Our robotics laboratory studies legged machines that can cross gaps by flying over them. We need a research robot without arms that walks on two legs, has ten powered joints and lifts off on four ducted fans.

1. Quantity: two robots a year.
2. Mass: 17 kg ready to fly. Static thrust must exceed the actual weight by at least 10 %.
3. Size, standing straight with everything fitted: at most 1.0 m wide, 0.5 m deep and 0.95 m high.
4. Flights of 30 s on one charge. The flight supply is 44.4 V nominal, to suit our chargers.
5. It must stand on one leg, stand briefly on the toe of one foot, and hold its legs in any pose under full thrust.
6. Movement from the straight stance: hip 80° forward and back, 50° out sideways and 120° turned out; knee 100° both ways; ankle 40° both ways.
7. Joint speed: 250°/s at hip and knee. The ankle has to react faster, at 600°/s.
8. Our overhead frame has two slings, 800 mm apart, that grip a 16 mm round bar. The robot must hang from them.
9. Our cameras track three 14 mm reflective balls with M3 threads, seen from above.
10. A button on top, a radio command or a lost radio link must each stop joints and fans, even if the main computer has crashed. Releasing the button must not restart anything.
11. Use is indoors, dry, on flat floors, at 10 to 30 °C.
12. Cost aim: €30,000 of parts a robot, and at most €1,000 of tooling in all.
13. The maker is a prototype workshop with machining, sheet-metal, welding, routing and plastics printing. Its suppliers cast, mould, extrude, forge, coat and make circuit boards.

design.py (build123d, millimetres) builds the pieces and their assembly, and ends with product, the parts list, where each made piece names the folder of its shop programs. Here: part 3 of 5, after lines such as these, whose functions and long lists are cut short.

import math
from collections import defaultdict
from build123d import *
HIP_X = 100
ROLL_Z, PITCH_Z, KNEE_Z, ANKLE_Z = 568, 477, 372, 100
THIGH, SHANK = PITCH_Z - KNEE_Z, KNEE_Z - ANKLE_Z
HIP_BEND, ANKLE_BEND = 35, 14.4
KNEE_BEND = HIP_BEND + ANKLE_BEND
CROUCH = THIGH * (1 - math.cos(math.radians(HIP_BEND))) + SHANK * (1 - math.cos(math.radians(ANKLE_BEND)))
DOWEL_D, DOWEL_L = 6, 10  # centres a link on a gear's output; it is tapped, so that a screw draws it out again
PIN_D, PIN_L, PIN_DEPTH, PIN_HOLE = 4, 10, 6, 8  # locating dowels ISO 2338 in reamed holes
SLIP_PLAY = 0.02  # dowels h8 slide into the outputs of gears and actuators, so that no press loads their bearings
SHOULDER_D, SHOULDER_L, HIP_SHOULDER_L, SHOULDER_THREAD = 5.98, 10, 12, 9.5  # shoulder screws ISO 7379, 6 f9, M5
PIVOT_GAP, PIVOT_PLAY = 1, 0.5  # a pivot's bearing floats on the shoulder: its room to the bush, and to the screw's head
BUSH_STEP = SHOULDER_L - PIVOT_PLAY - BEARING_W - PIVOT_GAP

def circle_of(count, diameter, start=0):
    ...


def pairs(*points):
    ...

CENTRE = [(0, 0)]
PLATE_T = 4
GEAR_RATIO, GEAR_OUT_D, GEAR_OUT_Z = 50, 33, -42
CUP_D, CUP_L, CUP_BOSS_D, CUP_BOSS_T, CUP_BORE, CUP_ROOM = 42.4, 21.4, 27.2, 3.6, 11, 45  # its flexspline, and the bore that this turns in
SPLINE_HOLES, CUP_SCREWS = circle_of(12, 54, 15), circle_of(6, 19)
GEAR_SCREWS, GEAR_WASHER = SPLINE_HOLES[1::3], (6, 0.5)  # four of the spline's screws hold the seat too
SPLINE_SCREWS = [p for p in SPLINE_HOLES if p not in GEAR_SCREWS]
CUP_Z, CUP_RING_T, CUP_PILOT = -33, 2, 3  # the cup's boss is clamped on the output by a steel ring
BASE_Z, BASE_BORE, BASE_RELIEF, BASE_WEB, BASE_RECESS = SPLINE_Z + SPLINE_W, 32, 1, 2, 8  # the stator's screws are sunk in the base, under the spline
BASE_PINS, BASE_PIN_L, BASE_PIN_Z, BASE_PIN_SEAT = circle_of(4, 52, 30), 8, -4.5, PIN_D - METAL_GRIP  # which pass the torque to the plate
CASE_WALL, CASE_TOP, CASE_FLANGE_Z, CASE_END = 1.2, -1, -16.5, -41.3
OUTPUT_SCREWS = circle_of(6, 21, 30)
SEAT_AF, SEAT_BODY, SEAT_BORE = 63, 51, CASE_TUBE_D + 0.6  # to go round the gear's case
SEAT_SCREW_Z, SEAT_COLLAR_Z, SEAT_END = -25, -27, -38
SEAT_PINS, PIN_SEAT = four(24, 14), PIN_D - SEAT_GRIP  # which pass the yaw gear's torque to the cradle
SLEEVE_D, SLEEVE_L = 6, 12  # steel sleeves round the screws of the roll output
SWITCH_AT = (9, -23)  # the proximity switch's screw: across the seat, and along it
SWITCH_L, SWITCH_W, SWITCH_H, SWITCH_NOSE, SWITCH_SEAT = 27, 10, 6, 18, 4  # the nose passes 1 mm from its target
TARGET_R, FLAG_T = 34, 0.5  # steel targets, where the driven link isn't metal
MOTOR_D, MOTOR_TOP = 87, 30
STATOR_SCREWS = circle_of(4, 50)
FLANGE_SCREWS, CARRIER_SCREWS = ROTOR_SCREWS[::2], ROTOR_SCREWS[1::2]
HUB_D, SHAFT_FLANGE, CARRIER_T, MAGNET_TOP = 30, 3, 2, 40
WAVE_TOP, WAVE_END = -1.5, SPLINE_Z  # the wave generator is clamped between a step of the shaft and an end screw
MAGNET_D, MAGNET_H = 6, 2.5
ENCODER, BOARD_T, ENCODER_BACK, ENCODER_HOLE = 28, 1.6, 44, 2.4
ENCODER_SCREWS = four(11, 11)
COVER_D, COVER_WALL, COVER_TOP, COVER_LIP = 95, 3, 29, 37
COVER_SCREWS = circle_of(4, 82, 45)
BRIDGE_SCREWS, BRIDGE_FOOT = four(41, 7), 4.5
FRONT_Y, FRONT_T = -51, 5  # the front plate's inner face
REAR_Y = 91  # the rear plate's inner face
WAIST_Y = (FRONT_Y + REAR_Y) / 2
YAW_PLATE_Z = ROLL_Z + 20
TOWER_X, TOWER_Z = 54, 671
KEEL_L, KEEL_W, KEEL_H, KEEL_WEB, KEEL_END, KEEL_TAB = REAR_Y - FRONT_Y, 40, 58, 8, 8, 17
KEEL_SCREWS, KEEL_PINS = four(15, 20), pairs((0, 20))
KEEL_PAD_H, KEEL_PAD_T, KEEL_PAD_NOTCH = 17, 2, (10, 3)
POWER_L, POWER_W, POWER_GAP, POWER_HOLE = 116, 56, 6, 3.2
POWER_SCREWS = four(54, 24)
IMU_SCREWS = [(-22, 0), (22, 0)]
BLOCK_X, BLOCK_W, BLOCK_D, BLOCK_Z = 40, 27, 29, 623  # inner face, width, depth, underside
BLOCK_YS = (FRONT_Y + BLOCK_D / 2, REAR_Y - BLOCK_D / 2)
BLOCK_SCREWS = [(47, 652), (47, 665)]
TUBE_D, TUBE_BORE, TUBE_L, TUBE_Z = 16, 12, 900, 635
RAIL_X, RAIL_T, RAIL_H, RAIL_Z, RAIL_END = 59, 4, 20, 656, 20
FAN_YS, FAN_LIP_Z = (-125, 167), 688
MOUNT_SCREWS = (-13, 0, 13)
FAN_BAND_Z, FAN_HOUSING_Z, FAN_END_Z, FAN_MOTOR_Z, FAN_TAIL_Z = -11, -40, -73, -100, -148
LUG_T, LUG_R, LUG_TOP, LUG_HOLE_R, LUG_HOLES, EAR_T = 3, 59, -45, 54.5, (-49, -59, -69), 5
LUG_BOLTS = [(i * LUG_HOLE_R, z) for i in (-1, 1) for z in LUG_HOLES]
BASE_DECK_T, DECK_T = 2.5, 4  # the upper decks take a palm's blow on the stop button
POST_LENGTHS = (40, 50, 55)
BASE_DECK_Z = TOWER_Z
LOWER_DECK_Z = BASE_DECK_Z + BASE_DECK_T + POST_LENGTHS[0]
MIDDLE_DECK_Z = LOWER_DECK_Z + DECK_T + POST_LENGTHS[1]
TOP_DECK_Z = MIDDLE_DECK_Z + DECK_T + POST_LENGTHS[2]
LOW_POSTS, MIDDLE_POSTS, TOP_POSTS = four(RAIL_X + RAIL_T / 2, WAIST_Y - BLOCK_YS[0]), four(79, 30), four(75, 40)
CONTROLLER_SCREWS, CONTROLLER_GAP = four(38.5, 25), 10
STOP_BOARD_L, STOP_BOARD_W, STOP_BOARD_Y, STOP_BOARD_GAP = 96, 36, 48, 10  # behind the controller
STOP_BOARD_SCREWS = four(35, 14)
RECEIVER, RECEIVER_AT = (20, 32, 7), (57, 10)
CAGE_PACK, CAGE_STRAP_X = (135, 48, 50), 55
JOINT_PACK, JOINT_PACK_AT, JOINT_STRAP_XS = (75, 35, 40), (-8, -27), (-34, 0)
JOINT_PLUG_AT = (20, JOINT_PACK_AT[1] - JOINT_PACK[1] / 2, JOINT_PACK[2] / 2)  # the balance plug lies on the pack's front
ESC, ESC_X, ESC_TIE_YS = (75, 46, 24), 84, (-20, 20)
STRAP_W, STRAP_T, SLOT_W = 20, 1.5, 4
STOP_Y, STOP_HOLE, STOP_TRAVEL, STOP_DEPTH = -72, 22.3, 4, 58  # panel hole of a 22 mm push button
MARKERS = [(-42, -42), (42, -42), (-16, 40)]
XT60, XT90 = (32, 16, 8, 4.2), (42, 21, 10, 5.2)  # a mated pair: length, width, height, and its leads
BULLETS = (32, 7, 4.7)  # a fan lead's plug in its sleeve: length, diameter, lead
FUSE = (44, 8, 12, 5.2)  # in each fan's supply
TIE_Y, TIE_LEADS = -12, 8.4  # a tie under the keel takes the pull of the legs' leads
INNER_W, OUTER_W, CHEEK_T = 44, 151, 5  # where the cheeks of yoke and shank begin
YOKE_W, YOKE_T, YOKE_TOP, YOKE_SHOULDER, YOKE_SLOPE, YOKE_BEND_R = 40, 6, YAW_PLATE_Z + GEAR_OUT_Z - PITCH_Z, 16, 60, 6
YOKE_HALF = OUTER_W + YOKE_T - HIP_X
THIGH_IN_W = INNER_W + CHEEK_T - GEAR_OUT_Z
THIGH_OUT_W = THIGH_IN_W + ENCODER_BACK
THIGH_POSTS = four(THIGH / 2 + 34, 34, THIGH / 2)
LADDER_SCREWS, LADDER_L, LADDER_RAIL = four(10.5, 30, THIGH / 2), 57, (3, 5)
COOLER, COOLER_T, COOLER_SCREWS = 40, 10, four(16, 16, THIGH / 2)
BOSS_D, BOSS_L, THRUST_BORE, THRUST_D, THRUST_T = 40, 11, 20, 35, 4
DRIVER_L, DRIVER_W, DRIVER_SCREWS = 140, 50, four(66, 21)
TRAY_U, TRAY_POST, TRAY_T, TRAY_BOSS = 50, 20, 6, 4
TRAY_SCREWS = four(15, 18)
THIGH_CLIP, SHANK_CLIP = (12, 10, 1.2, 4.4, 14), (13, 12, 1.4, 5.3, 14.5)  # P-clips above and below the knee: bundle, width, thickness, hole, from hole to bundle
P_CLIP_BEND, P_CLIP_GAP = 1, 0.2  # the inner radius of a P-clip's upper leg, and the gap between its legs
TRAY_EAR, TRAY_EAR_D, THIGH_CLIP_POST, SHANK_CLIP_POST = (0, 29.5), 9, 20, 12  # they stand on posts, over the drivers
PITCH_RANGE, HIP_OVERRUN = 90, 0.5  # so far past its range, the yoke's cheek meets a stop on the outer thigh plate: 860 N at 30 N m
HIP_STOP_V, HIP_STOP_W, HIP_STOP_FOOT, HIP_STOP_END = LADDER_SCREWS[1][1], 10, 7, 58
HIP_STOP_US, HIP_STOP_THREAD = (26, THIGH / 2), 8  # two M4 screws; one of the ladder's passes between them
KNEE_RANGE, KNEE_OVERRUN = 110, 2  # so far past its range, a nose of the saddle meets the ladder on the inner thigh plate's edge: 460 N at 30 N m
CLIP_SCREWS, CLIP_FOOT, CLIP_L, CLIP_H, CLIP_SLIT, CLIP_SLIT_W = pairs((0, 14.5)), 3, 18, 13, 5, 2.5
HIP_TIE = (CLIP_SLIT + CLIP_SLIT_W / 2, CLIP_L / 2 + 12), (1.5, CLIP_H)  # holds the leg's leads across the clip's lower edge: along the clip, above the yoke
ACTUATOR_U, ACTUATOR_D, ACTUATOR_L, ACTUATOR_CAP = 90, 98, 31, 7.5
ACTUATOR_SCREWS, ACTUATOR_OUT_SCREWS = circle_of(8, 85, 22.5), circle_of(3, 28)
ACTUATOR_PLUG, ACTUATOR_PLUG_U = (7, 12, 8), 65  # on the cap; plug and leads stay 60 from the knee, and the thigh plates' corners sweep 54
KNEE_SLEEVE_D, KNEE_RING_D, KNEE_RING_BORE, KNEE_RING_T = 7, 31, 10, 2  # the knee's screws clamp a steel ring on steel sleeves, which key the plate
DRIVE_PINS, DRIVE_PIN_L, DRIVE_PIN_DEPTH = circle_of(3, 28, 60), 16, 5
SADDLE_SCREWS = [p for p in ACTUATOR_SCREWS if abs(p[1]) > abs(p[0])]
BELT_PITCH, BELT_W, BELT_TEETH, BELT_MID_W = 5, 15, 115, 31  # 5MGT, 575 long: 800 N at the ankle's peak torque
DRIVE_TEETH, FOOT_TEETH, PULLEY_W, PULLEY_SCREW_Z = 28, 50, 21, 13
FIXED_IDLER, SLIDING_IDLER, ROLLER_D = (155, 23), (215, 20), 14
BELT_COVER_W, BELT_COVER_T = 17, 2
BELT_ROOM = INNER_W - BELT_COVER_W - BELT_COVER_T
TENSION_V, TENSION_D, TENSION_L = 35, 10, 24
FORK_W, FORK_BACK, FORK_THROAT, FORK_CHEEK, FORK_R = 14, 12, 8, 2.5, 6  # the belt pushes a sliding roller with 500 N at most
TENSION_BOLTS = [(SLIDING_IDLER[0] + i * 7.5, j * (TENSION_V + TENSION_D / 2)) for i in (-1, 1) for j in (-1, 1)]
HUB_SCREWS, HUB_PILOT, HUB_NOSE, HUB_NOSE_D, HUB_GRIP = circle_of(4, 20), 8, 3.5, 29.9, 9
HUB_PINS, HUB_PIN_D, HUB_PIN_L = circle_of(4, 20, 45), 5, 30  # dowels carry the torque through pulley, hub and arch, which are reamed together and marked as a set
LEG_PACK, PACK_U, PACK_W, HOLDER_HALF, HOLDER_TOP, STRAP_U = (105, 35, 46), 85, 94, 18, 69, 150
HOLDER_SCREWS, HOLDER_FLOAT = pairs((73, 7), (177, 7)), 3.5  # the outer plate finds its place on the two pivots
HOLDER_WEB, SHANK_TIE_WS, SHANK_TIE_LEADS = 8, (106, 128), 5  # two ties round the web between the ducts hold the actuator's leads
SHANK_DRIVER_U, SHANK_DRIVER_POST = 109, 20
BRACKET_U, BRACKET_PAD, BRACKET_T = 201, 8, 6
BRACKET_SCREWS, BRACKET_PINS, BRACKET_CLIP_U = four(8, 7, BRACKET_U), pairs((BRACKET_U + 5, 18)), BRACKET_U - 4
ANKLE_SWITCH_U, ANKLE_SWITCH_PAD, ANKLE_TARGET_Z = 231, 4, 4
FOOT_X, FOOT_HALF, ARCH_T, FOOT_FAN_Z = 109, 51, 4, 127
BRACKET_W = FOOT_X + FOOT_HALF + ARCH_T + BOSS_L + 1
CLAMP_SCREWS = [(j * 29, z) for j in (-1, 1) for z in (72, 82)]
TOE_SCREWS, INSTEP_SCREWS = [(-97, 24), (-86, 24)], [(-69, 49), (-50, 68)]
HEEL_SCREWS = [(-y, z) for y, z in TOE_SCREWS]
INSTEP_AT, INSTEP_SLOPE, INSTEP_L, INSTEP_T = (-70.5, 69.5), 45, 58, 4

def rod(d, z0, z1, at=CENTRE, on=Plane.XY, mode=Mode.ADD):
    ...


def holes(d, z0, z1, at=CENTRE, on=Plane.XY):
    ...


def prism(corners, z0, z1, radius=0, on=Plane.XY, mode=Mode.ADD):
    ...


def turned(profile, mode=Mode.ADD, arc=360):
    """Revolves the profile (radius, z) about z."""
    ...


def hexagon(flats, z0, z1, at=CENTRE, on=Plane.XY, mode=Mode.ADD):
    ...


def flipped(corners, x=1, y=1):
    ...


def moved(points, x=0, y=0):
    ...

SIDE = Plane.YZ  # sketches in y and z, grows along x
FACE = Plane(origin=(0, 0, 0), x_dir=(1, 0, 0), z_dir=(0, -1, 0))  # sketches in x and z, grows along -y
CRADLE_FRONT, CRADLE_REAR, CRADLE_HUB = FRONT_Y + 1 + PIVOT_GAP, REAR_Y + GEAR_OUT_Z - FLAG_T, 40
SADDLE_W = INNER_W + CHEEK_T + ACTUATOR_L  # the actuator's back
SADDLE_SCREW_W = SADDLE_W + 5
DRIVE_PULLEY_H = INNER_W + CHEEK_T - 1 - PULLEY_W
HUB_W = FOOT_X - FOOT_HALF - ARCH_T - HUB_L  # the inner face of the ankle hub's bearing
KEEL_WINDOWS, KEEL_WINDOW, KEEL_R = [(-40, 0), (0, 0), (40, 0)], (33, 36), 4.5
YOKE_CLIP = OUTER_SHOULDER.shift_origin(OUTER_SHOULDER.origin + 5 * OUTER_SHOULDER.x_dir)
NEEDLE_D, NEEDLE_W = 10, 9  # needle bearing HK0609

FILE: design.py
# ================================================================ standard parts

def make_cap_screw(d, length):
    head, key = {2: (3.8, 1.5), 2.5: (4.5, 2), 3: (5.5, 2.5), 4: (7, 3)}[d]
    with BuildPart() as screw:
        turned([(0, -length), (0.38 * d, -length), (d / 2, 0.12 * d - length), (d / 2, 0), (head / 2, 0), (head / 2, 0.9 * d), (head / 2 - 0.1 * d, d), (0, d)])
        hexagon(key, 0.45 * d, d, mode=Mode.SUBTRACT)
    return screw.part


def make_washer_screw(d, length, washer_d, washer_t):
    """A cap screw with a captive washer; z = 0 under the washer."""
    with BuildPart() as screw:
        with Locations((0, 0, washer_t)):
            add(make_cap_screw(d, length))
        rod(washer_d, 0, washer_t)
    return screw.part


def make_button_screw(d, length):
    head, key = {3: (5.7, 2), 4: (7.6, 2.5)}[d]
    with BuildPart() as screw:
        turned([(0, -length), (0.38 * d, -length), (d / 2, 0.12 * d - length), (d / 2, 0), (head / 2, 0), (head / 2, 0.08 * d), (0.42 * head, 0.3 * d), (0.24 * head, 0.55 * d), (0, 0.55 * d)])
        hexagon(key, 0.2 * d, 0.55 * d, mode=Mode.SUBTRACT)
    return screw.part


def make_countersunk_screw(d, length):
    head = 2.24 * d
    with BuildPart() as screw:
        turned([(0, -length), (0.38 * d, -length), (d / 2, 0.12 * d - length), (d / 2, (d - head) / 2), (head / 2, 0), (0, 0)])
        hexagon(2, -1.1, 0, mode=Mode.SUBTRACT)
    return screw.part


def make_tapping_screw(d, length):
    head, high = 1.9 * d, 0.83 * d
    with BuildPart() as screw:
        turned([(0, -length), (0.1 * d, -length), (d / 2, 0.8 * d - length), (d / 2, 0), (head / 2, 0), (head / 2, 0.58 * high), (0.33 * head, high), (0, high)])
        prism([(x * k, y * k) for (x, y), k in zip(circle_of(8, d), (1, 0.35) * 4)], 0.45 * high, high, mode=Mode.SUBTRACT)
    return screw.part


def make_shoulder_screw(length):
    """z = 0 under the head."""
    with BuildPart() as screw:
        rod(10, 0, 4.5)
        rod(SHOULDER_D, -length, 0)
        rod(5, -length - SHOULDER_THREAD, -length)
        hexagon(3, 2.1, 4.5, mode=Mode.SUBTRACT)
    return screw.part


def make_nut(d, flats, height, locking=0):
    """locking: the overall height of a nut with a nylon insert."""
    with BuildPart() as nut:
        hexagon(flats, 0, height)
        if locking:
            turned([(0, height), (0.47 * flats, height), (0.47 * flats, locking - 0.07 * flats), (0.4 * flats, locking), (0, locking)])
        holes(d, 0, locking or height)
    return nut.part


def make_ring(bore, d, z0, z1):
    with BuildPart() as ring:
        rod(d, z0, z1)
        holes(bore, z0, z1)
    return ring.part


def make_flanged_ring(bore, d, width, flange_d, flange_t):
    """A bearing's outer ring with its raceway; z = 0 under the flange."""
    with BuildPart() as ring:
        turned([(bore / 2, flange_t), (flange_d / 2, flange_t), (flange_d / 2, 0), (d / 2, 0), (d / 2, flange_t - width + 0.3), (d / 2 - 0.3, flange_t - width), (bore / 2, flange_t - width)])
        with Locations((0, 0, flange_t - width / 2)):
            Torus(bore / 2, 1.05, mode=Mode.SUBTRACT)
    return ring.part


def make_inner_ring(bore, d, width, flange_t):
    with BuildPart() as ring:
        with Locations((0, 0, flange_t - width / 2)):
            Cylinder(d / 2, width)
            Torus(d / 2, 1)
        holes(bore, flange_t - width, flange_t)
    return ring.part


def make_pin(d, length):
    with BuildPart() as pin:
        rod(d, 0, length)
        chamfer(pin.edges().filter_by(GeomType.CIRCLE), min(0.1 * d, 0.08 * length))
    return pin.part


def make_pull_dowel():
    """Its tapped end is up."""
    with BuildPart() as dowel:
        add(make_pin(DOWEL_D - SLIP_PLAY, DOWEL_L))
        holes(4, DOWEL_L - 6, DOWEL_L)
    return dowel.part


def make_needle_cup():
    with BuildPart() as cup:
        Cylinder(NEEDLE_D / 2, NEEDLE_W)
        fillet(cup.edges().filter_by(GeomType.CIRCLE), 0.4)
        Cylinder(NEEDLE_D / 2 - 0.5, NEEDLE_W - 1, mode=Mode.SUBTRACT)
        Cylinder(DOWEL_D / 2 + 0.3, NEEDLE_W, mode=Mode.SUBTRACT)
    return cup.part


def make_needles():
    middle = (DOWEL_D + 1.5) / 2
    with BuildPart() as needles:
        Cylinder(middle + 0.375, NEEDLE_W - 1.2)
        Cylinder(middle - 0.3, NEEDLE_W - 1, mode=Mode.SUBTRACT)
        with PolarLocations(middle, 12):
            Cylinder(0.74, NEEDLE_W - 2.2)
    return needles.part


def standoff_depth(length, stud=0):
    return min(8, length - 1) if stud else length / 2 if length <= 20 else 8


def make_standoff(length, stud=0, round_d=0):
    with BuildPart() as post:
        rod(round_d or 6.5, 0, length)
        chamfer(post.edges().filter_by(GeomType.CIRCLE), 0.44)
        if not round_d:
            with BuildSketch():
                RegularPolygon(2.75, 6, major_radius=False, rotation=30)
            extrude(amount=length, mode=Mode.INTERSECT)
        holes(3, length - standoff_depth(length, stud), length)
        if stud:
            rod(3, -stud, 0)
        else:
            holes(3, 0, standoff_depth(length, stud))
    return post.part


# ================================================================ where each copy sits, and the order of assembly

PLACES, BODIES = defaultdict(list), defaultdict(list)
JOINS, JOINTS, COUPLES, DRIVES, ORDER, CABLES = [], [], [], [], [], []
TURNED_OVER = Rot(180, 0, 0)
UP, DOWN = (0, 0, 1), (0, 0, -1)
SIDES = {"right": -1, "left": 1}


def swing(z, angle):
    return Pos(0, 0, z) * Rot(angle, 0, 0) * Pos(0, 0, -z)


def frame(origin, x, z):
    return Plane(origin, x, z).location


def point(place, *p):
    return [round(c, 3) for c in (place * Pos(*p)).position]


def heading(place, way):
    return [round(c, 6) for c in (place * Pos(*way)).position - place.position]


WAIST = Pos(0, 0, -CROUCH)
THIGHS = WAIST * swing(PITCH_Z, -HIP_BEND)
SHANKS = THIGHS * swing(KNEE_Z, KNEE_BEND)
FEET = SHANKS * swing(ANKLE_Z, -ANKLE_BEND)


def link(pose, z, s):
    """A link's coordinates u, v, w, from its upper joint at the height z."""
    return pose * frame((0, 0, z), DOWN, (s, 0, 0))


def put(body, piece, place):
    PLACES[piece].append(place)
    BODIES[body].append(f"{piece}-{len(PLACES[piece])}")
    return BODIES[body][-1]


def step(steps, names, place, way=UP, travel=60):
    steps.append({"put": list(names), "from": heading(place, way), "travel": travel})
    return names


def fit(steps, body, piece, place, way=UP, travel=60):
    return step(steps, [put(body, piece, place)], place, way, travel)[0]


def fit_all(steps, body, piece, place, at, z, way=1, travel=45):
    """Screws, nuts, pins or posts at the height z; they come from above (way = 1) or, turned over, from below."""
    turn = Location() if way > 0 else TURNED_OVER
    return step(steps, [put(body, piece, place * Pos(x, y, z) * turn) for x, y in at], place, (0, 0, way), travel)


def fit_group(steps, name, inner, place, way=UP, travel=100):
    ORDER.append({"group": name, "steps": inner})
    step(steps, ["@" + name], place, way, travel)


def strap_on(steps, body, piece, place, held):
    name = put(body, piece, place)
    steps.append({"put": [name], "in_place": "tied"})
    join("tie", name, *held)


def join(how, first, *others):
    JOINS.extend([first, other, how] for other in others)


def hinge(name, on, moves, at, axis, span=None, **more):
    JOINTS.append({"name": name, "type": "hinge", "on": on, "moves": moves, "at": at, "axis": list(axis), **({"range": [round(a, 1) for a in span]} if span else {}), **more})


def fit_bearing(steps, place, seat, outer_body, inner_body, kind="Flanged bearing"):
    """A flanged bearing goes into its seat from above; its flange lands on z = 0."""
    outer, inner = step(steps, [put(outer_body, kind + " outer ring", place), put(inner_body, kind + " inner ring", place)], place, UP, 20)
    join("press", outer, seat)
    return inner


def fit_inserts(steps, body, host, insert, place, at, z, way=1):
    join("press", host, *fit_all(steps, body, insert, place, at, z, way, 15))  # knurled inserts, pressed in hot


def fit_pins(steps, body, host, place, at, z, way=1, pin="Dowel 4x10"):
    """Locating dowels are pressed into host until their ends reach z."""
    join("press", host, *fit_all(steps, body, pin, place, at, z, way, 35))


def fit_switch(steps, body, place):
    fit(steps, body, "Proximity switch", place, UP, 20)
    fit_all(steps, body, "Tapping screw 2.2x9.5", place, CENTRE, SWITCH_SEAT)


def fit_dowel(steps, body, place, output):
    """Centres a link on a gear's output; place is the module's."""
    join("glue", output, *fit_all(steps, body, "Dowel 6x10", place, CENTRE, GEAR_OUT_Z + DOWEL_L / 2, -1, 15))  # medium-strength retaining compound, with activator


class Module:
    """A hip or knee drive: motor, stepped shaft, strain-wave gear, encoder and home switch.
    The case is on the body fixed, at place; the output is on the body driven, at out."""

    def __init__(self, joint, fixed, place, driven, out, ratio=-GEAR_RATIO):
        self.joint, self.fixed, self.place, self.driven, self.out, self.ratio = joint, fixed, place, driven, out, ratio
        self.rotor = joint + " rotor"

    def fit_motor(self, steps, plate):
        """The motor and the gear's base are screwed together through the plate."""
        m, base = self.place, []
        fit_bearing(steps, m * Pos(0, 0, PLATE_T), plate, self.fixed, self.rotor)
        fit_pins(base, self.fixed, fit(base, self.fixed, "Gear base", m), m, BASE_PINS, BASE_PIN_Z, 1, "Dowel 4x8")
        fit_group(steps, self.joint + " base", base, m, DOWN, 20)
        self.motor = step(steps, [put(self.fixed, "Motor stator", m), put(self.rotor, "Motor rotor", m)], m, UP, 40)
        fit_all(steps, self.fixed, "Button screw M4x12", m, STATOR_SCREWS, -BASE_WEB, -1, 25)

    def fit_gear(self, steps):
        m, out, output, gear = self.place, self.out, [], []
        self.output = fit(output, self.driven, "Gear output", out)
        outer, inner = step(output, [put(self.fixed, "Output bearing outer ring", m), put(self.driven, "Output bearing inner ring", out)], m, DOWN, 15)
        output.append({"put": [put(self.driven, "Output retaining ring", out)], "in_place": "wound"})
        case = fit(gear, self.fixed, "Gear case", m)
        fit_group(gear, self.joint + " output", output, m, UP, 50)
        gear.append({"put": [put(self.fixed, "Case retaining ring", m)], "in_place": "wound"})
        self.cup = fit(gear, self.driven, "Flexspline", out, UP, 40)
        join("glue", case, outer)  # high-strength retaining compound, with activator, here and in the next line; it takes up the rings' play
        join("glue", self.output, inner, self.cup)
        fit(gear, self.driven, "Cup ring", out * Pos(0, 0, CUP_Z + CUP_BOSS_T), UP, 35)
        fit_all(gear, self.driven, "Cap screw M3x12", out, CUP_SCREWS, CUP_Z + CUP_BOSS_T + CUP_RING_T, 1, 45)  # class 12.9
        fit(gear, self.fixed, "Circular spline", m, UP, 20)
        fit_group(steps, self.joint + " gear", gear, m, DOWN, 40)  # packed with strain-wave grease, and eased over the wave generator while the rotor is turned by hand
        fit_all(steps, self.fixed, "Cap screw M3x16", m, SPLINE_SCREWS, CASE_FLANGE_Z, -1, 50)

    def fasten_seat(self, steps, switch_side):
        m = self.place
        fit_all(steps, self.fixed, "Washer screw M3x25", m, GEAR_SCREWS, SEAT_SCREW_Z, -1)
        fit_switch(steps, self.fixed, m * frame((SEAT_AF / 2, switch_side * SWITCH_AT[0], SWITCH_AT[1]), DOWN, (1, 0, 0)))

    def fit_shaft(self, steps):
        m = self.place
        fit(steps, self.rotor, "Stepped shaft", m, UP, 55)
        fit_all(steps, self.rotor, "Button screw M3x6", m, FLANGE_SCREWS, MOTOR_TOP + SHAFT_FLANGE, 1, 20)
        self.wave = fit(steps, self.rotor, "Wave generator", m, DOWN, 20)
        fit_all(steps, self.rotor, "Washer screw M2.5x6", m, CENTRE, WAVE_END, -1, 15)
        carrier = fit(steps, self.rotor, "Magnet carrier", m, UP, 15)
        fit_all(steps, self.rotor, "Button screw M3x8", m, CARRIER_SCREWS, MOTOR_TOP + SHAFT_FLANGE + CARRIER_T, 1, 20)
        join("glue", carrier, fit(steps, self.rotor, "Encoder magnet", m * Pos(0, 0, MAGNET_TOP - MAGNET_H), UP, 10))

    def fit_on_plate(self, steps, plate, switch_side):
        self.fit_motor(steps, plate)
        self.fit_shaft(steps)
        self.fit_gear(steps)
        fit(steps, self.fixed, "Gear seat", self.place, DOWN, 30)
        self.fasten_seat(steps, switch_side)

    def fit_cover(self, steps, cover):
        m = self.place
        for turn in (0, 180):
            half, group = m * Rot(0, 0, turn), []
            fit_inserts(group, self.fixed, fit(group, self.fixed, cover, half), "Insert M2", half, BRIDGE_SCREWS[1::2], COVER_TOP)
            fit_group(steps, f"{self.joint} cover {turn}", group, half, (0, 1, 0), 50)
        fit_all(steps, self.fixed, "Tapping screw 2.2x9.5", m, COVER_SCREWS, 0, -1, 15)
        fit(steps, self.fixed, "Encoder bridge", m, UP, 20)
        fit_all(steps, self.fixed, "Cap screw M2x8", m, BRIDGE_SCREWS, COVER_TOP + BRIDGE_FOOT, 1, 25)
        fit(steps, self.fixed, "Encoder board", m * Pos(0, 0, ENCODER_BACK) * TURNED_OVER, DOWN, 10)
        fit_all(steps, self.fixed, "Tapping screw 2.2x6.5", m, ENCODER_SCREWS, ENCODER_BACK, 1, 15)

    def declare(self, on, moves, axis, span, **more):
        hinge(self.joint, on, moves, point(self.place, 0, 0, GEAR_OUT_Z), axis, span, **more)
        hinge(self.rotor, self.fixed, self.rotor, point(self.place, 0, 0, PLATE_T), axis)
        COUPLES.append({"follows": self.rotor, "drive": self.joint, "ratio": self.ratio, "between": [self.wave, self.cup], "unit": True})
        # The gear bears 16 N m at 2000 rpm, 26 as its mean, 34 at each start and stop, and 70 in a collision.
        DRIVES.append({"joint": self.joint, "by": self.motor, "rated": 24, "peak": 30, "speed": 306, "brake": False})


def fit_bush(steps, body, host, nose):
    """nose: the inner face of a pivot's bearing, z outward. The bush is bonded in flush, with epoxy."""
    join("glue", host, *fit_all(steps, body, "Pivot bush", nose, CENTRE, -PIVOT_GAP, 1, 20))


def fit_pivot_bearing(steps, nose, seat, outer_body, inner_body, kind="Flanged bearing"):
    return fit_bearing(steps, nose * Pos(0, 0, 1) * TURNED_OVER, seat, outer_body, inner_body, kind)


def fit_pivot_screw(steps, body, nose, length=SHOULDER_L):
    fit_all(steps, body, f"Shoulder screw 6x{length}", nose, CENTRE, length - BUSH_STEP - PIVOT_GAP, 1, 25)


def fit_fan(steps, name, body, place, tail):
    """A ducted fan goes in as one unit."""
    parts = [put(body, piece, place) for piece in ("Fan housing", "Fan shroud", "Fan lip", tail)] + [put(name, "Fan rotor", place)]
    step(steps, parts, place)
    hinge(name, body, name, point(place, 0, 0, FAN_HOUSING_Z), heading(place, UP))
    DRIVES.append({"joint": name, "by": [parts[0], parts[-1]], "rated": 0.8, "peak": 0.9, "speed": 270000})  # 4.3 kW in, at 45,000 rpm


def fit_lug_bolts(steps, body, place, way):
    fit_all(steps, body, "Cap screw M3x20", place, LUG_BOLTS, way * (LUG_T / 2 + EAR_T), way, 25)
    fit_all(steps, body, "Lock nut M3", place, LUG_BOLTS, -way * (LUG_T / 2 + EAR_T), -way, 10)


def fit_driver(steps, body, place, screw, at=DRIVER_SCREWS):
    step(steps, [put(body, "Motor driver", place)] + [put(body, "Signal plug", place * Pos(u, -19, BOARD_T)) for u in (-27, 27)], place, UP, 30)
    fit_all(steps, body, screw, place, at, BOARD_T, 1, 25)


def fit_p_clip(steps, body, piece, sizes, place):
    """Its screw is at that place; the bundle runs along x, at +y."""
    fit(steps, body, piece, place * Pos(0, sizes[4], 0) * Rot(0, 0, -90), UP, 20)
    fit_all(steps, body, "Washer screw M3x8", place, CENTRE, 2 * sizes[2] + P_CLIP_GAP, 1, 25)


def build_foot(side, s):
    foot, steps = side + " foot", []
    middle, ankle = FEET * Pos(s * FOOT_X, 0, 0), link(FEET, ANKLE_Z, s)
    fan = middle * Pos(0, 0, FOOT_FAN_Z)
    fit_fan(steps, side + " foot fan", foot, fan * Rot(0, 0, 90), "Fan motor")
    for turn in (0, 180):
        fit(steps, foot, "Fan clamp", fan * Rot(0, 0, turn), (1, 0, 0))
    fit_lug_bolts(steps, foot, fan * SIDE.location, s)

    def fit_arch(way, piece, add_pivot):
        """way: the side of the foot, along x."""
        place, arch = middle * frame((way * FOOT_HALF, 0, 0), (0, way, 0), (way, 0, 0)), []
        fit(arch, foot, piece, place)
        made = add_pivot(arch)
        fit_group(steps, f"{side} {piece.lower()}", arch, place, UP, 30)
        fit_all(steps, foot, "Tapping screw 2.9x13", place, CLAMP_SCREWS, ARCH_T)
        return place, made

    def add_hub(arch):
        hub = fit(arch, foot, "Ankle hub", ankle * Pos(0, 0, HUB_W), DOWN, 20)
        fit_pins(arch, foot, hub, ankle, HUB_PINS, FOOT_X - FOOT_HALF - HUB_PIN_L, 1, "Dowel 5x30")
        fit_all(arch, foot, "Button screw M4x10", ankle, HUB_SCREWS, FOOT_X - FOOT_HALF)
        return hub

    def add_boss(arch):
        outside = FOOT_X + FOOT_HALF + ARCH_T
        fit_bush(arch, foot, fit(arch, foot, "Ankle boss", ankle * Pos(0, 0, outside), UP, 20), ankle * Pos(0, 0, outside + BOSS_L))
        fit_all(arch, foot, "Tapping screw 2.2x9.5", ankle, ENCODER_SCREWS, FOOT_X + FOOT_HALF, -1)
        fit_all(arch, foot, "Tapping screw 2.9x9.5", ankle * SIDE.location, [(0, outside + ANKLE_TARGET_Z)], 0.5 - BOSS_D / 2, -1, 15)  # the home switch's target

    inner, hub = fit_arch(-s, "Inner arch", add_hub)
    outer, _ = fit_arch(s, "Outer arch", add_boss)
    fit(steps, foot, "Toe", middle, (0, -1, 0))
    fit(steps, foot, "Heel", middle, (0, 1, 0))
    fit(steps, foot, "Instep", middle * Pos(0, *INSTEP_AT) * Rot(INSTEP_SLOPE, 0, 0))
    for place, way in ((inner, -s), (outer, s)):
        fit_all(steps, foot, "Tapping screw 2.9x13", place, flipped(TOE_SCREWS + HEEL_SCREWS + INSTEP_SCREWS, way), ARCH_T)
    return steps, hub


def fit_belt_drive(steps, side, k, actuator):
    """Pulleys, belt, four rollers and the cover, on the inner side of the shank."""
    shank, foot, drive = side + " shank", side + " foot", side + " ankle pulley"
    ankle, centre, floor = link(FEET, ANKLE_Z, SIDES[side]), k * Pos(ACTUATOR_U, 0, 0), INNER_W - BELT_ROOM
    dowels = fit_all(steps, drive, "Dowel 4x16", centre, DRIVE_PINS, PULLEY_W + DRIVE_PULLEY_H + DRIVE_PIN_DEPTH, -1, 35)
    join("glue", actuator[1], *dowels)  # medium-strength retaining compound, steel in steel; it cures with the pulley on
    small = fit(steps, drive, "Drive pulley", centre * Pos(0, 0, PULLEY_W), DOWN, 30)
    fit_all(steps, drive, "Cap screw M4x20", centre, ACTUATOR_OUT_SCREWS, PULLEY_W + PULLEY_SCREW_Z, -1)
    large = fit(steps, foot, "Foot pulley", ankle * Pos(0, 0, PULLEY_W), DOWN, 30)
    fit_all(steps, foot, "Cap screw M4x16", ankle, HUB_SCREWS, HUB_W - HUB_NOSE - HUB_GRIP, -1)
    belt = put(shank, "Toothed belt", k * Pos(0, 0, BELT_MID_W))
    steps.append({"put": [belt], "in_place": "wound"})  # endless: it is laid slack over the flanges before the rollers go in
    hinge(drive, shank, drive, point(centre, 0, 0, INNER_W + CHEEK_T), (-1, 0, 0))
    COUPLES.append({"follows": drive, "drive": side + " ankle", "between": [small, large], "belt": belt})
    DRIVES.append({"joint": side + " ankle", "by": actuator, "rated": 16, "peak": 32, "speed": 820, "brake": False})  # 9 and 18 N m, 245 rpm, at 28:50

    def roller_group(name, piece, place):
        group = []
        wheel = fit(group, name, piece, place)
        cup, _ = step(group, [put(name, "Needle bearing cup", place), put(shank, "Needle bearing needles", place)], place, UP, 25)
        join("press", wheel, cup)
        hinge(name, shank, name, point(place, 0, 0, 0), (1, 0, 0))
        return name, group

    fit_all(steps, shank, "Roller post", k, pairs(FIXED_IDLER), INNER_W, -1)
    fit_all(steps, shank, "Button screw M3x10", k, pairs(FIXED_IDLER), INNER_W + CHEEK_T, 1, 20)
    for turn, end in ((0, "first"), (180, "second")):
        j = 1 if turn == 0 else -1
        fixed = k * Pos(FIXED_IDLER[0], j * FIXED_IDLER[1], floor + BELT_ROOM / 2)
        fit_group(steps, *roller_group(f"{side} {end} fixed roller", "Fixed roller", fixed), fixed, DOWN, 30)
        sliding, fork = k * Pos(SLIDING_IDLER[0], j * SLIDING_IDLER[1], floor) * Rot(0, 0, turn), []
        fit(fork, shank, "Idler fork", sliding)
        name, wheel = roller_group(f"{side} {end} sliding roller", "Sliding roller", sliding * Pos(0, 0, BELT_ROOM / 2))
        fit(wheel, shank, "Fork post", sliding * Pos(0, 0, FORK_CHEEK), DOWN, 30)
        fit_group(fork, name, wheel, sliding, (0, -1, 0), 25)
        fit_group(steps, f"{side} {end} fork", fork, sliding, DOWN, 35)
        fit_all(steps, shank, "Washer screw M3x14", sliding, CENTRE, BELT_ROOM + CHEEK_T, 1, 20)
        seat, tension = sliding * Pos(0, TENSION_V - SLIDING_IDLER[1], 0), []
        screw = seat * frame((0, 0, BELT_ROOM / 2), (1, 0, 0), (0, 1, 0))
        fit_inserts(tension, shank, fit(tension, shank, side.title() + " tension block", seat), "Insert M4", screw, CENTRE, 0, -1)
        fit_all(tension, shank, "Nut M4", screw, CENTRE, TENSION_D, 1, 10)
        fit_all(tension, shank, "Cap screw M4x20", screw, CENTRE, SLIDING_IDLER[1] + FORK_BACK - TENSION_V + 20, 1, 25)
        fit_group(steps, f"{side} {end} tensioner", tension, seat, (0, 1, 0), 25)
    fit(steps, shank, "Belt cover", k * Pos(0, 0, BELT_COVER_W), DOWN, 20)
    fit_all(steps, shank, "Button screw M3x8", k, pairs(FIXED_IDLER), BELT_COVER_W, -1, 20)
    fit_all(steps, shank, "Washer screw M3x14", k, pairs(SLIDING_IDLER), BELT_COVER_W, -1, 20)
    fit_all(steps, shank, "Cap screw M3x35", k, TENSION_BOLTS, BELT_COVER_W, -1)
    fit_all(steps, shank, "Nut M3", k, TENSION_BOLTS, INNER_W + CHEEK_T, 1, 10)

def build_shank(side, s):
    shank, foot, steps = side + " shank", side + " foot", []
    k, ankle = link(SHANKS, KNEE_Z, s), link(FEET, ANKLE_Z, s)
    centre, face, outside = k * Pos(ACTUATOR_U, 0, 0), INNER_W + CHEEK_T, OUTER_W + CHEEK_T
    plate = fit(steps, shank, "Inner shank plate", k * Pos(0, 0, INNER_W))
    join("press", plate, *fit_all(steps, shank, "Knee sleeve", k, OUTPUT_SCREWS, INNER_W, 1, 15))
    fit_all(steps, shank, "Countersunk screw M3x10", k, [(TARGET_R, 0)], face, 1, 15)  # the knee switch's target
    fit_all(steps, shank, "Lock nut M3", k, [(TARGET_R, 0)], INNER_W, -1, 10)
    ring = fit_bearing(steps, k * Pos(SHANK, 0, face), plate, shank, foot, "Hub bearing")
    actuator = step(steps, [put(shank, "Actuator case", centre * Pos(0, 0, face)), put(side + " ankle pulley", "Actuator output", centre * Pos(0, 0, face))], k)
    fit_all(steps, shank, "Button screw M3x10", centre, ACTUATOR_SCREWS, INNER_W, -1)
    fit(steps, shank, "Actuator plug", k * Pos(ACTUATOR_PLUG_U, 0, SADDLE_W + ACTUATOR_CAP), UP, 15)
    holder = fit(steps, shank, "Battery holder", k)
    fit_all(steps, shank, "Cap screw M3x10", centre, SADDLE_SCREWS, SADDLE_SCREW_W)
    for w in SHANK_TIE_WS:
        strap_on(steps, shank, "Shank tie", k * Pos(HOLDER_TOP + (HOLDER_WEB - SHANK_TIE_LEADS) / 2, 0, w), [holder])
    foot_steps, hub = build_foot(side, s)
    join("press", ring, hub)
    fit_group(steps, side + " foot", foot_steps, k, UP, 40)
    fit_belt_drive(steps, side, k, actuator)
    mid_w = PACK_W + LEG_PACK[2] / 2
    held = [holder, fit(steps, shank, "Speed controller", k * frame((128, -ESC[2] / 2, mid_w), (1, 0, 0), (0, 1, 0)), (0, -1, 0))]
    for j in (-1, 1):
        v = j * (HOLDER_HALF + LEG_PACK[1] / 2)
        pack = [put(shank, "Leg pack", k * Pos(PACK_U + LEG_PACK[0] / 2, v, PACK_W)), put(shank, "Leg balance plug", k * frame((PACK_U, v + j * 10, mid_w + 11), (0, 0, 1), (-1, 0, 0)))]
        held.append(step(steps, pack, k, (0, j, 0), 40)[0])
    strap_on(steps, shank, "Leg strap", k * frame((STRAP_U, 0, mid_w), (0, 1, 0), (1, 0, 0)), held)
    fit(steps, shank, "Strap buckle", k * frame((STRAP_U, -s * (HOLDER_HALF + LEG_PACK[1] + STRAP_T), mid_w + 4 * s), (0, 0, 1), (0, -s, 0)), UP, 15)  # comes sewn to its strap
    fit(steps, foot, "Thrust bearing", ankle * Pos(0, 0, BRACKET_W - THRUST_T), UP, 15)

    outer = []
    plate = fit(outer, shank, "Outer shank plate", k * Pos(0, 0, outside) * TURNED_OVER)
    fit_pivot_bearing(outer, k * Pos(0, 0, OUTER_W - 1), plate, shank, side + " thigh")
    posts = moved(DRIVER_SCREWS, SHANK_DRIVER_U)
    fit_all(outer, shank, "Standoff M3x20", k, posts, outside)
    fit_all(outer, shank, "Button screw M3x10", k, posts, OUTER_W, -1)
    fit_pins(outer, shank, plate, k, BRACKET_PINS, OUTER_W)
    bracket = fit(outer, shank, "Ankle bracket", k)
    fit_all(outer, shank, "Tapping screw 2.9x13", k, BRACKET_SCREWS, OUTER_W, -1)
    nose = k * Pos(SHANK, 0, BRACKET_W - 1)
    fit_pivot_bearing(outer, nose, bracket, shank, foot)
    fit_switch(outer, shank, k * frame((ANKLE_SWITCH_U, 0, BRACKET_W - ANKLE_SWITCH_PAD), (1, 0, 0), DOWN))
    clip = k * Pos(BRACKET_CLIP_U, 0, outside + BRACKET_PAD)
    fit(outer, shank, "Cable clip", clip)
    fit_all(outer, shank, "Tapping screw 2.9x9.5", clip, CLIP_SCREWS, CLIP_FOOT)
    fit_group(steps, side + " outer shank", outer, k, UP, 40)
    fit_pivot_screw(steps, foot, nose)
    fit_all(steps, shank, "Tapping screw 2.9x13", k, HOLDER_SCREWS, outside)  # given their last turn when the knee's pivot is in
    return steps


def build_leg(side, s):
    """The thigh round its two modules, with the shank and the foot on it."""
    yoke, thigh, shank, steps = side + " yoke", side + " thigh", side + " shank", []
    t, k, inside = link(THIGHS, PITCH_Z, s), link(SHANKS, KNEE_Z, s), Pos(0, 0, THIGH_IN_W)
    pitch = Module(side + " hip pitch", thigh, t * inside * Rot(0, 0, 180), yoke, link(WAIST, PITCH_Z, s) * inside, GEAR_RATIO)
    knee = Module(side + " knee", thigh, t * Pos(THIGH, 0, 0) * inside, shank, k * inside)
    plate = fit(steps, thigh, "Inner thigh plate", t * inside)
    fit(steps, thigh, "Cooling fan", t * Pos(THIGH / 2, 0, THIGH_IN_W - COOLER_T), DOWN, 20)
    fit_all(steps, thigh, "Button screw M3x20", t, COOLER_SCREWS[::3], THIGH_IN_W + PLATE_T)
    fit_all(steps, thigh, "Lock nut M3", t, COOLER_SCREWS[::3], THIGH_IN_W - COOLER_T, -1, 15)
    pitch.fit_on_plate(steps, plate, s)
    knee.fit_on_plate(steps, plate, -s)
    fit_all(steps, thigh, "Standoff M3x40", t, THIGH_POSTS, THIGH_IN_W + PLATE_T)
    fit_all(steps, thigh, "Cap screw M3x10", t, THIGH_POSTS, THIGH_IN_W, -1)

    outer, outside = [], THIGH_OUT_W + PLATE_T
    fit(outer, thigh, "Outer thigh plate", t * Pos(0, 0, THIGH_OUT_W))
    for module, boss in ((pitch, "Hip boss"), (knee, "Knee boss")):
        m = module.place * Pos(0, 0, ENCODER_BACK)
        fit_bush(outer, thigh, fit(outer, thigh, boss, m * Pos(0, 0, PLATE_T), UP, 20), m * Pos(0, 0, PLATE_T + BOSS_L))
        fit(outer, thigh, "Encoder board", m * Rot(0, 0, 180) * TURNED_OVER, UP, 15)
        fit_all(outer, thigh, "Tapping screw 2.2x13", m, ENCODER_SCREWS, -BOARD_T, -1)
    for v in (-HIP_STOP_V, HIP_STOP_V):
        fit(outer, thigh, "Hip stop", t * Pos(0, v, outside) * FACE.location, (0, 1, 0), 25)
        fit_all(outer, thigh, "Button screw M4x10", t, [(u, v) for u in HIP_STOP_US], THIGH_OUT_W, -1)
    tray_posts = moved(TRAY_SCREWS, TRAY_U)
    fit_all(outer, thigh, f"Standoff M3x{TRAY_POST}", t, tray_posts, outside)
    fit_all(outer, thigh, "Button screw M3x10", t, tray_posts, THIGH_OUT_W, -1)
    fit_group(steps, side + " outer thigh", outer, t, UP, 30)
    fit_all(steps, thigh, "Cap screw M3x10", t, THIGH_POSTS, outside)
    for piece, turn in (("Thigh ladder", 90 + 90 * s), ("Rear ladder", 90 - 90 * s)):
        fit(steps, thigh, piece, t * Pos(THIGH / 2, 0, THIGH_IN_W) * Rot(0, 0, turn), (0, 1, 0), 25)
    fit_all(steps, thigh, "Tapping screw 2.9x13", t, LADDER_SCREWS, THIGH_IN_W, -1)
    fit_all(steps, thigh, "Tapping screw 2.9x19", t, LADDER_SCREWS[:2], outside + HIP_STOP_FOOT)
    fit_all(steps, thigh, "Tapping screw 2.9x13", t, LADDER_SCREWS[2:], outside)

    fit_group(steps, side + " shank", build_shank(side, s), k, (1, 0, 0), 90)
    fit_dowel(steps, shank, knee.out, knee.output)
    fit(steps, shank, "Knee ring", k * Pos(0, 0, INNER_W - KNEE_RING_T), DOWN, 10)
    fit_all(steps, shank, "Cap screw M4x14", k, OUTPUT_SCREWS, INNER_W - KNEE_RING_T, -1, 20)  # metal on metal, 3.6 kN each: they hold 34 N m
    fit_pivot_screw(steps, thigh, knee.place * Pos(0, 0, OUTER_W - 1 - THIGH_IN_W))
    driver, corner = k * Pos(SHANK_DRIVER_U, 0, OUTER_W + CHEEK_T + SHANK_DRIVER_POST) * Rot(0, 0, 90 - 90 * s), flipped(DRIVER_SCREWS, s)[0]  # the upper front one
    fit_driver(steps, shank, driver, "Button screw M3x6", [p for p in DRIVER_SCREWS if p != corner])
    fit_all(steps, shank, f"Stud standoff M3x{SHANK_CLIP_POST}", driver, [corner], BOARD_T, 1, 25)
    fit_p_clip(steps, shank, "Shank lead clip", SHANK_CLIP, driver * Pos(*corner, BOARD_T + SHANK_CLIP_POST))
    return steps, pitch, knee


def hang_leg(steps, side, s, yaw):
    yoke, thigh = side + " yoke", side + " thigh"
    place, hip, t, group = WAIST * Pos(s * HIP_X, 0, PITCH_Z) * Rot(0, 0, 90 - 90 * s), link(WAIST, PITCH_Z, s), link(THIGHS, PITCH_Z, s), []
    nose = t * Pos(0, 0, OUTER_W - 1)
    fit_pivot_bearing(group, nose, fit(group, yoke, "Hip yoke", place), yoke, thigh, "Yoke bearing")
    shoulder = place * YOKE_CLIP.location
    clip = fit(group, yoke, "Hip clip", shoulder)
    fit_all(group, yoke, "Button screw M3x8", shoulder, CLIP_SCREWS, CLIP_FOOT)
    strap_on(group, yoke, "Hip tie", shoulder * Pos(sum(HIP_TIE[0]) / 2, 0, sum(HIP_TIE[1]) / 2) * FACE.location, [clip])
    fit_dowel(steps, yoke, yaw.out, yaw.output)
    fit_group(steps, yoke, group, place, DOWN, 40)
    fit_all(steps, yoke, "Cap screw M4x12", place, OUTPUT_SCREWS, YOKE_TOP - YOKE_T, -1)

    leg, pitch, knee = build_leg(side, s)
    fit_group(steps, side + " leg", leg, WAIST, (0, -1, 0), 260)
    fit_dowel(steps, yoke, pitch.out, pitch.output)
    fit_all(steps, yoke, "Cap screw M4x12", hip, OUTPUT_SCREWS, HIP_X - YOKE_HALF, -1, 20)
    fit_pivot_screw(steps, thigh, nose, HIP_SHOULDER_L)
    tray, group = t * Pos(TRAY_U, 0, THIGH_OUT_W + PLATE_T + TRAY_POST) * Rot(0, 0, 90 - 90 * s), []
    fit(group, thigh, "Driver tray", tray)
    fit_all(group, thigh, f"Standoff M3x{THIGH_CLIP_POST}", tray, [TRAY_EAR], TRAY_T)
    fit_all(group, thigh, "Button screw M3x10", tray, [TRAY_EAR], 0, -1)
    fit_group(steps, side + " tray", group, tray, UP, 30)
    fit_all(steps, thigh, "Button screw M3x10", tray, TRAY_SCREWS, TRAY_T, 1, 20)
    fit_driver(steps, thigh, tray * Pos(0, 0, TRAY_T + TRAY_BOSS), "Tapping screw 2.9x9.5")
    fit_p_clip(steps, thigh, "Thigh lead clip", THIGH_CLIP, tray * Pos(*TRAY_EAR, TRAY_T + THIGH_CLIP_POST) * Rot(0, 0, 180))
    pitch.declare(yoke, thigh, (-1, 0, 0), (-PITCH_RANGE - HIP_BEND, PITCH_RANGE - HIP_BEND), after={side + " knee": -KNEE_BEND})  # a bent knee's shank would meet the roll motor at the back
    knee.declare(thigh, side + " shank", (1, 0, 0), (-KNEE_RANGE - KNEE_BEND, KNEE_RANGE - KNEE_BEND))
    hinge(side + " ankle", side + " shank", side + " foot", point(FEET, s * FOOT_X, 0, ANKLE_Z), (-1, 0, 0), (-45 - ANKLE_BEND, 45 - ANKLE_BEND))


def front_nose(s):
    return WAIST * Pos(s * HIP_X, CRADLE_FRONT - PIVOT_GAP, ROLL_Z) * FACE.location


def build_hip(steps, side, s, rear_plate):
    """The roll module on the rear plate, and the cradle with the yaw module on its output."""
    cradle = side + " cradle"
    behind, above = WAIST * frame((s * HIP_X, REAR_Y, ROLL_Z), UP, (0, 1, 0)), WAIST * frame((s * HIP_X, 0, YAW_PLATE_Z), (s, 0, 0), UP)
    roll, yaw = Module(side + " hip roll", "waist", behind, cradle, behind * Rot(0, 0, 90)), Module(side + " hip yaw", cradle, above, side + " yoke", above)
    roll.fit_on_plate(steps, rear_plate, s)
    roll.fit_cover(steps, "Roll cover")
    fit_dowel(steps, cradle, roll.out, roll.output)
    fit(steps, cradle, "Home flag", roll.out * Pos(0, 0, GEAR_OUT_Z - FLAG_T) * Rot(0, 0, 30 * s - 90), DOWN, 15)
    group, floor = [], GEAR_OUT_Z - FLAG_T - SLEEVE_L
    seat = fit(group, cradle, "Hip cradle", WAIST * Pos(s * HIP_X, 0, YAW_PLATE_Z))
    join("press", seat, *fit_all(group, cradle, "Drive sleeve", roll.out, OUTPUT_SCREWS, floor, 1, 20))
    fit_bush(group, cradle, seat, front_nose(s))
    fit_pins(group, cradle, seat, above, SEAT_PINS, CASE_FLANGE_Z - PIN_DEPTH)
    fit_group(steps, cradle, group, WAIST, (0, -1, 0), 30)
    fit_all(steps, cradle, "Cap screw M4x20", roll.out, OUTPUT_SCREWS, floor, -1, 115)  # metal on metal, 3.6 kN each: they hold 34 N m
    head = []
    yaw.fit_motor(head, fit(head, cradle, "Yaw plate", above))
    yaw.fit_shaft(head)
    yaw.fit_gear(head)
    yaw.fit_cover(head, "Yaw cover")
    fit_group(steps, side + " yaw head", head, above, UP, 60)
    yaw.fasten_seat(steps, -s)
    roll.declare("waist", cradle, (0, -s, 0), (0, 90))  # past 75 degrees the leg needs the safety tube drawn out of its blocks
    yaw.declare(cradle, side + " yoke", (0, 0, s), (0, 135))
    return yaw


KEEL = WAIST * frame((0, WAIST_Y, ROLL_Z), (0, 1, 0), (1, 0, 0))
POWER = WAIST * frame((-KEEL_WEB / 2 - POWER_GAP, WAIST_Y, ROLL_Z), (0, -1, 0), (-1, 0, 0))


def build_pelvis(steps):
    rear, front = (WAIST * frame((0, y, ROLL_Z), (-1, 0, 0), (0, 1, 0)) for y in (REAR_Y, FRONT_Y - FRONT_T))
    rear_plate = fit(steps, "waist", "Rear plate", rear)
    yaws = {side: build_hip(steps, side, s, rear_plate) for side, s in SIDES.items()}
    keel = []
    web = fit(keel, "waist", "Keel", KEEL)
    strap_on(keel, "waist", "Lead tie", WAIST * Pos(0, TIE_Y, ROLL_Z - (KEEL_H + KEEL_WINDOW[1]) / 4 - TIE_LEADS / 2) * FACE.location, [web])
    fit_all(keel, "waist", "Stud standoff M3x6", POWER, POWER_SCREWS, -POWER_GAP)
    fit(keel, "waist", "Power board", POWER)
    fit_all(keel, "waist", "Button screw M3x6", POWER, POWER_SCREWS, BOARD_T)
    imu = WAIST * Pos(0, WAIST_Y, ROLL_Z + KEEL_H / 2) * Rot(0, 0, 90)
    fit(keel, "waist", "Inertial unit", imu)
    fit_all(keel, "waist", "Button screw M3x8", imu, IMU_SCREWS, 3)
    for way in (1, -1):
        fit_pins(keel, "waist", web, WAIST * frame((0, WAIST_Y, ROLL_Z), (-1, 0, 0), (0, 1, 0)), KEEL_PINS, way * (KEEL_L / 2 - PIN_DEPTH), way)
    fit_group(steps, "keel", keel, WAIST, (0, -1, 0), 170)

    def screw_to_keel(plate, z, way):
        for y in {y for _, y in KEEL_SCREWS}:
            fit(steps, "waist", "Keel pad", plate * Pos(0, y, z + min(way, 0) * KEEL_PAD_T) * Rot(0, 0, 180 * (y < 0)), (0, 0, way), 15)
        fit_all(steps, "waist", "Button screw M4x12", plate, KEEL_SCREWS, z + way * KEEL_PAD_T, way, 25)

    screw_to_keel(rear, PLATE_T, 1)
    group = []
    front_plate = fit(group, "waist", "Front plate", front)
    for side, s in SIDES.items():
        fit_pivot_bearing(group, front_nose(s), front_plate, "waist", side + " cradle")
    fit_group(steps, "front plate", group, front, DOWN, 30)
    screw_to_keel(front, 0, -1)
    for side, s in SIDES.items():
        fit_pivot_screw(steps, side + " cradle", front_nose(s))
    return yaws


def build_fan_frame(steps):
    post = RAIL_X + RAIL_T / 2
    for end, y, way in (("front", BLOCK_YS[0], -1), ("rear", BLOCK_YS[1], 1)):
        for side, s in SIDES.items():
            place, group = WAIST * Pos(0, y, 0) * Rot(0, 0, 90 - 90 * s), []
            corner = fit(group, "waist", "Corner block", place)
            fit_inserts(group, "waist", corner, "Insert M3", place, [(post, 0)], TOWER_Z)
            fit_group(steps, f"{end} {side} block", group, place, UP, 60)
        face = -FRONT_Y + FRONT_T if way < 0 else -REAR_Y - PLATE_T
        fit_all(steps, "waist", "Tapping screw 2.9x13", WAIST * FACE.location, BLOCK_SCREWS + flipped(BLOCK_SCREWS, -1), face, -way, 25)
    across = WAIST * SIDE.location
    for s in SIDES.values():
        fit(steps, "waist", "Fan rail", across * Pos(0, RAIL_Z, s * post - RAIL_T / 2), (-1, 0, 0), 250)
        fit_all(steps, "waist", "Tapping screw 2.9x16", across, [(y, RAIL_Z) for y in BLOCK_YS], s * (BLOCK_X + BLOCK_W), s, 25)
    for end, y, way in (("front", FAN_YS[0], -1), ("rear", FAN_YS[1], 1)):
        place, group = WAIST * Pos(0, y, FAN_LIP_Z), []
        fit_fan(group, end + " fan", "waist", place, "Fan tail")
        for turn in (0, 180):
            fit(group, "waist", "Fan mount", place * Rot(0, 0, turn), (1, 0, 0), 25)
        fit_lug_bolts(group, "waist", place * FACE.location, -way)
        fit_group(steps, end + " fan", group, place, (0, way, 0), 90)
        for s in SIDES.values():
            fit_all(steps, "waist", "Tapping screw 2.9x13", across, [(y + k, RAIL_Z) for k in MOUNT_SCREWS], s * (RAIL_X + RAIL_T), s, 25)
    collars = [put("waist", "Clamp collar", WAIST * frame((s * BLOCK_X, BLOCK_YS[0], TUBE_Z), (0, s, 0), (-s, 0, 0)) * Rot(0, 0, 90 - 90 * s)) for s in SIDES.values()]
    step(steps, collars, WAIST, UP, 60)
    join("clamp", fit(steps, "waist", "Safety tube", across * Pos(BLOCK_YS[0], TUBE_Z, 0), UP, TUBE_L / 2 + 120), *collars)


def deck(z):
    return WAIST * Pos(0, WAIST_Y, z)


STOP = deck(TOP_DECK_Z + DECK_T) * Pos(0, STOP_Y, 0)


def build_cage(steps):
    base, group = deck(BASE_DECK_Z), []
    plate = fit(group, "waist", "Base deck", base)
    fit_all(group, "waist", "Standoff M3x10", base, CONTROLLER_SCREWS, BASE_DECK_T)
    fit_all(group, "waist", "Button screw M3x6", base, CONTROLLER_SCREWS, 0, -1)
    fit(group, "waist", "Controller", base * Pos(0, 0, BASE_DECK_T + CONTROLLER_GAP))
    fit_all(group, "waist", "Button screw M3x6", base, CONTROLLER_SCREWS, BASE_DECK_T + CONTROLLER_GAP + BOARD_T)
    behind = base * Pos(0, STOP_BOARD_Y, 0)
    fit_all(group, "waist", "Standoff M3x10", behind, STOP_BOARD_SCREWS, BASE_DECK_T)
    fit_all(group, "waist", "Button screw M3x6", behind, STOP_BOARD_SCREWS, 0, -1)
    fit(group, "waist", "Stop board", behind * Pos(0, 0, BASE_DECK_T + STOP_BOARD_GAP))
    fit_all(group, "waist", "Button screw M3x6", behind, STOP_BOARD_SCREWS, BASE_DECK_T + STOP_BOARD_GAP + BOARD_T)
    receiver = fit(group, "waist", "Radio receiver", base * Pos(*RECEIVER_AT, BASE_DECK_T))
    strap_on(group, "waist", "Receiver tie", base * Pos(*RECEIVER_AT, (RECEIVER[2] + BASE_DECK_T) / 2) * FACE.location, [receiver, plate])
    fit_group(steps, "base deck", group, base)
    fit_all(steps, "waist", f"Stud standoff M3x{POST_LENGTHS[0]}", base, LOW_POSTS, BASE_DECK_T)

    def fit_deck(piece, z, posts, post, posts_below):
        group = []
        name = fit(group, "waist", piece, deck(z))
        fit_all(group, "waist", post, deck(z), posts, DECK_T)
        fit_all(group, "waist", "Button screw M3x8", deck(z), posts, 0, -1)
        fit_group(steps, piece.lower(), group, deck(z))
        fit_all(steps, "waist", "Button screw M3x8", deck(z), posts_below, DECK_T, 1, 75)
        return name

    lower, top = fit_deck("Lower deck", LOWER_DECK_Z, MIDDLE_POSTS, f"Standoff M3x{POST_LENGTHS[1]}", LOW_POSTS), deck(LOWER_DECK_Z + DECK_T)
    pack, _ = step(steps, [put("waist", "Joint pack", top * Pos(*JOINT_PACK_AT)), put("waist", "Joint balance plug", top * frame(JOINT_PLUG_AT, UP, (0, -1, 0)))], top)
    for x in JOINT_STRAP_XS:
        strap_on(steps, "waist", "Joint pack strap", top * frame((x, JOINT_PACK_AT[1], (JOINT_PACK[2] - DECK_T) / 2), (0, 1, 0), (1, 0, 0)), [pack, lower])
    for s in SIDES.values():
        esc = fit(steps, "waist", "Speed controller", top * frame((s * ESC_X, 0, ESC[1] / 2), (0, s, 0), (s, 0, 0)), UP, 40)
        for y in ESC_TIE_YS:
            strap_on(steps, "waist", "Cable tie", top * Pos(s * (ESC_X + ESC[2] / 2), y, (ESC[1] - DECK_T) / 2) * FACE.location, [esc, lower])
    middle, top = fit_deck("Middle deck", MIDDLE_DECK_Z, TOP_POSTS, f"Standoff M3x{POST_LENGTHS[2]}", MIDDLE_POSTS), deck(MIDDLE_DECK_Z + DECK_T)
    packs = [fit(steps, "waist", "Cage pack", top * Pos(0, j * CAGE_PACK[1] / 2, 0), UP, 70) for j in (-1, 1)]
    for s in SIDES.values():
        strap_on(steps, "waist", "Cage strap", top * frame((s * CAGE_STRAP_X, 0, (CAGE_PACK[2] - DECK_T) / 2), (0, 1, 0), (1, 0, 0)), packs + [middle])

    top, group = deck(TOP_DECK_Z), []
    fit(group, "waist", "Top deck", top)
    fit_all(group, "waist", "Marker", top, MARKERS, DECK_T)
    fit_all(group, "waist", "Button screw M3x8", top, MARKERS, 0, -1)
    body, head = step(group, [put("waist", "Stop button body", STOP), put("stop head", "Stop button head", STOP)], STOP)
    fit(group, "waist", "Stop button nut", STOP, DOWN, 25)
    fit(group, "waist", "Stop button contacts", STOP, DOWN, 25)
    fit_group(steps, "top deck", group, top)
    fit_all(steps, "waist", "Button screw M3x8", top, TOP_POSTS, DECK_T)
    JOINTS.append({"name": "stop", "type": "slide", "on": "waist", "moves": "stop head", "at": point(STOP, 0, 0, 12), "axis": list(DOWN), "range": [0, STOP_TRAVEL], "holds_by": [head, body]})


def build_robot():
    steps = []
    yaws = build_pelvis(steps)
    for side, s in SIDES.items():
        hang_leg(steps, side, s, yaws[side])
    build_fan_frame(steps)
    build_cage(steps)
    ORDER.extend(steps)


# ================================================================ harness

RED_LEAD, BLACK_LEAD, BLUE_LEAD, GREEN_LEAD = "#d8323c rubber", "black rubber", "#2f55a8 rubber", "#1f9a72 rubber"
YELLOW_LEAD, GREY_LEAD, WHITE_LEAD = "#dca22c rubber", "grey rubber", "white plastic"
SUPPLY = (RED_LEAD, BLACK_LEAD)
OUT, IN, AHEAD, BACK = (1, 0, 0), (-1, 0, 0), (0, -1, 0), (0, 1, 0)
IN_LINE = {"XT60": ("XT60 plug", XT60[0], XT60[1] / 2 - 0.8), "XT90": ("XT90 plug", XT90[0], XT90[1] / 2 - 0.8), "fuse": ("Fan fuse", FUSE[0], FUSE[1] - 1),  # piece, length, pitch of the leads
           "waist bullets": ("Waist bullet plugs", BULLETS[0], BULLETS[1] - 0.5), "foot bullets": ("Foot bullet plugs", BULLETS[0], BULLETS[1] - 0.5)}
LOOP_R, LOOP_SAG = 18, 8  # of the slack loop at each hip
# The leads cross hip pitch and knee on their axes, side by side along them, each in a loop that bows outward. For each lead: how far out it crosses the knee,
# and its place (back, out) from the middle of the thigh's clip and of the shank's
KNEE_LOOPS = {"roll motor": (203, (0.7, -3.9), (1.6, -4.2)), "yaw motor": (207.5, (-1.2, -0.4), (-2.4, -3.8)), "roll encoder": (211, (-4.5, -1.4), (-4.9, -1.7)),
              "yaw encoder": (214, (-4.4, 1.1), (-2.7, -0.5)), "CAN": (217, (-1.5, 2.9), (-5, 1)), "roll switch": (219.5, (-3.7, 3.3), (-2.8, 1.8)),
              "yaw switch": (222, (0.7, 2.4), (-4.1, 3.3)), "throttle": (224.5, (-0.3, 4.8), (-2.5, 4.6)), "thigh supply": (229.5, (3.5, 0.5), (4, 0.6)),
              "leg supply": (241, None, (0.5, 2.3)), "CAN in": (199.5, (-3, -3.6), None)}
HIP_LOOP_INSET, BOW_LEAN = 6, 15  # they cross hip pitch so much further in; the joint supply's plugs lean out from the knee


def points_on(body, pose, s=1):
    """Makes way points on that body, from x (outward on the side s), y and z of the standing robot. way: the cable's heading there;
    through: the plugs or fuse that it meets there, which come in from side; across: the line along which a bundle's leads lie."""
    def at(x, y, z, way=None, through=None, across=None, side=None):
        way, across, side = (v and Vector(heading(pose, (s * v[0], *v[1:]))).normalized() for v in (way, across, side))
        return {"body": body, "at": Vector(point(pose, s * x, y, z)), "way": way, "through": through, "across": across, "side": side}
    return at


def smoothed(route):
    """Gives every way point a heading: between its neighbours, if it has none of its own."""
    chords = [(b["at"] - a["at"]) for a, b in zip(route, route[1:])]
    ways = [chords[0]] + [a.normalized() * b.length + b.normalized() * a.length for a, b in zip(chords, chords[1:])] + [chords[-1]]
    return [{**p, "way": p["way"] or way.normalized()} for p, way in zip(route, ways)]


def cable(d, finish, *route):
    CABLES.append({"d": d, "finish": finish, "through": [[p["body"], [round(c, 2) for c in p["at"]], [round(c, 4) for c in p["way"]]] for p in smoothed(route)]})


def fit_in_line(p, piece, at, across):
    name = put(p["body"], piece, frame(at, across, p["way"]))
    if p["side"]:
        step(ORDER, [name], WAIST, tuple(p["side"]), 90)
    elif abs(at.X) > HIP_X:
        step(ORDER, [name], WAIST, (math.copysign(1, at.X), 0, 0), 120)
    else:  # from the front; into the cage, over the fan
        ORDER.append({"put": [name], "path": [[0, -20, 0], [0, -30, 40 * (at.Z > FAN_LIP_Z - CROUCH)], [0, -80, 0]]})
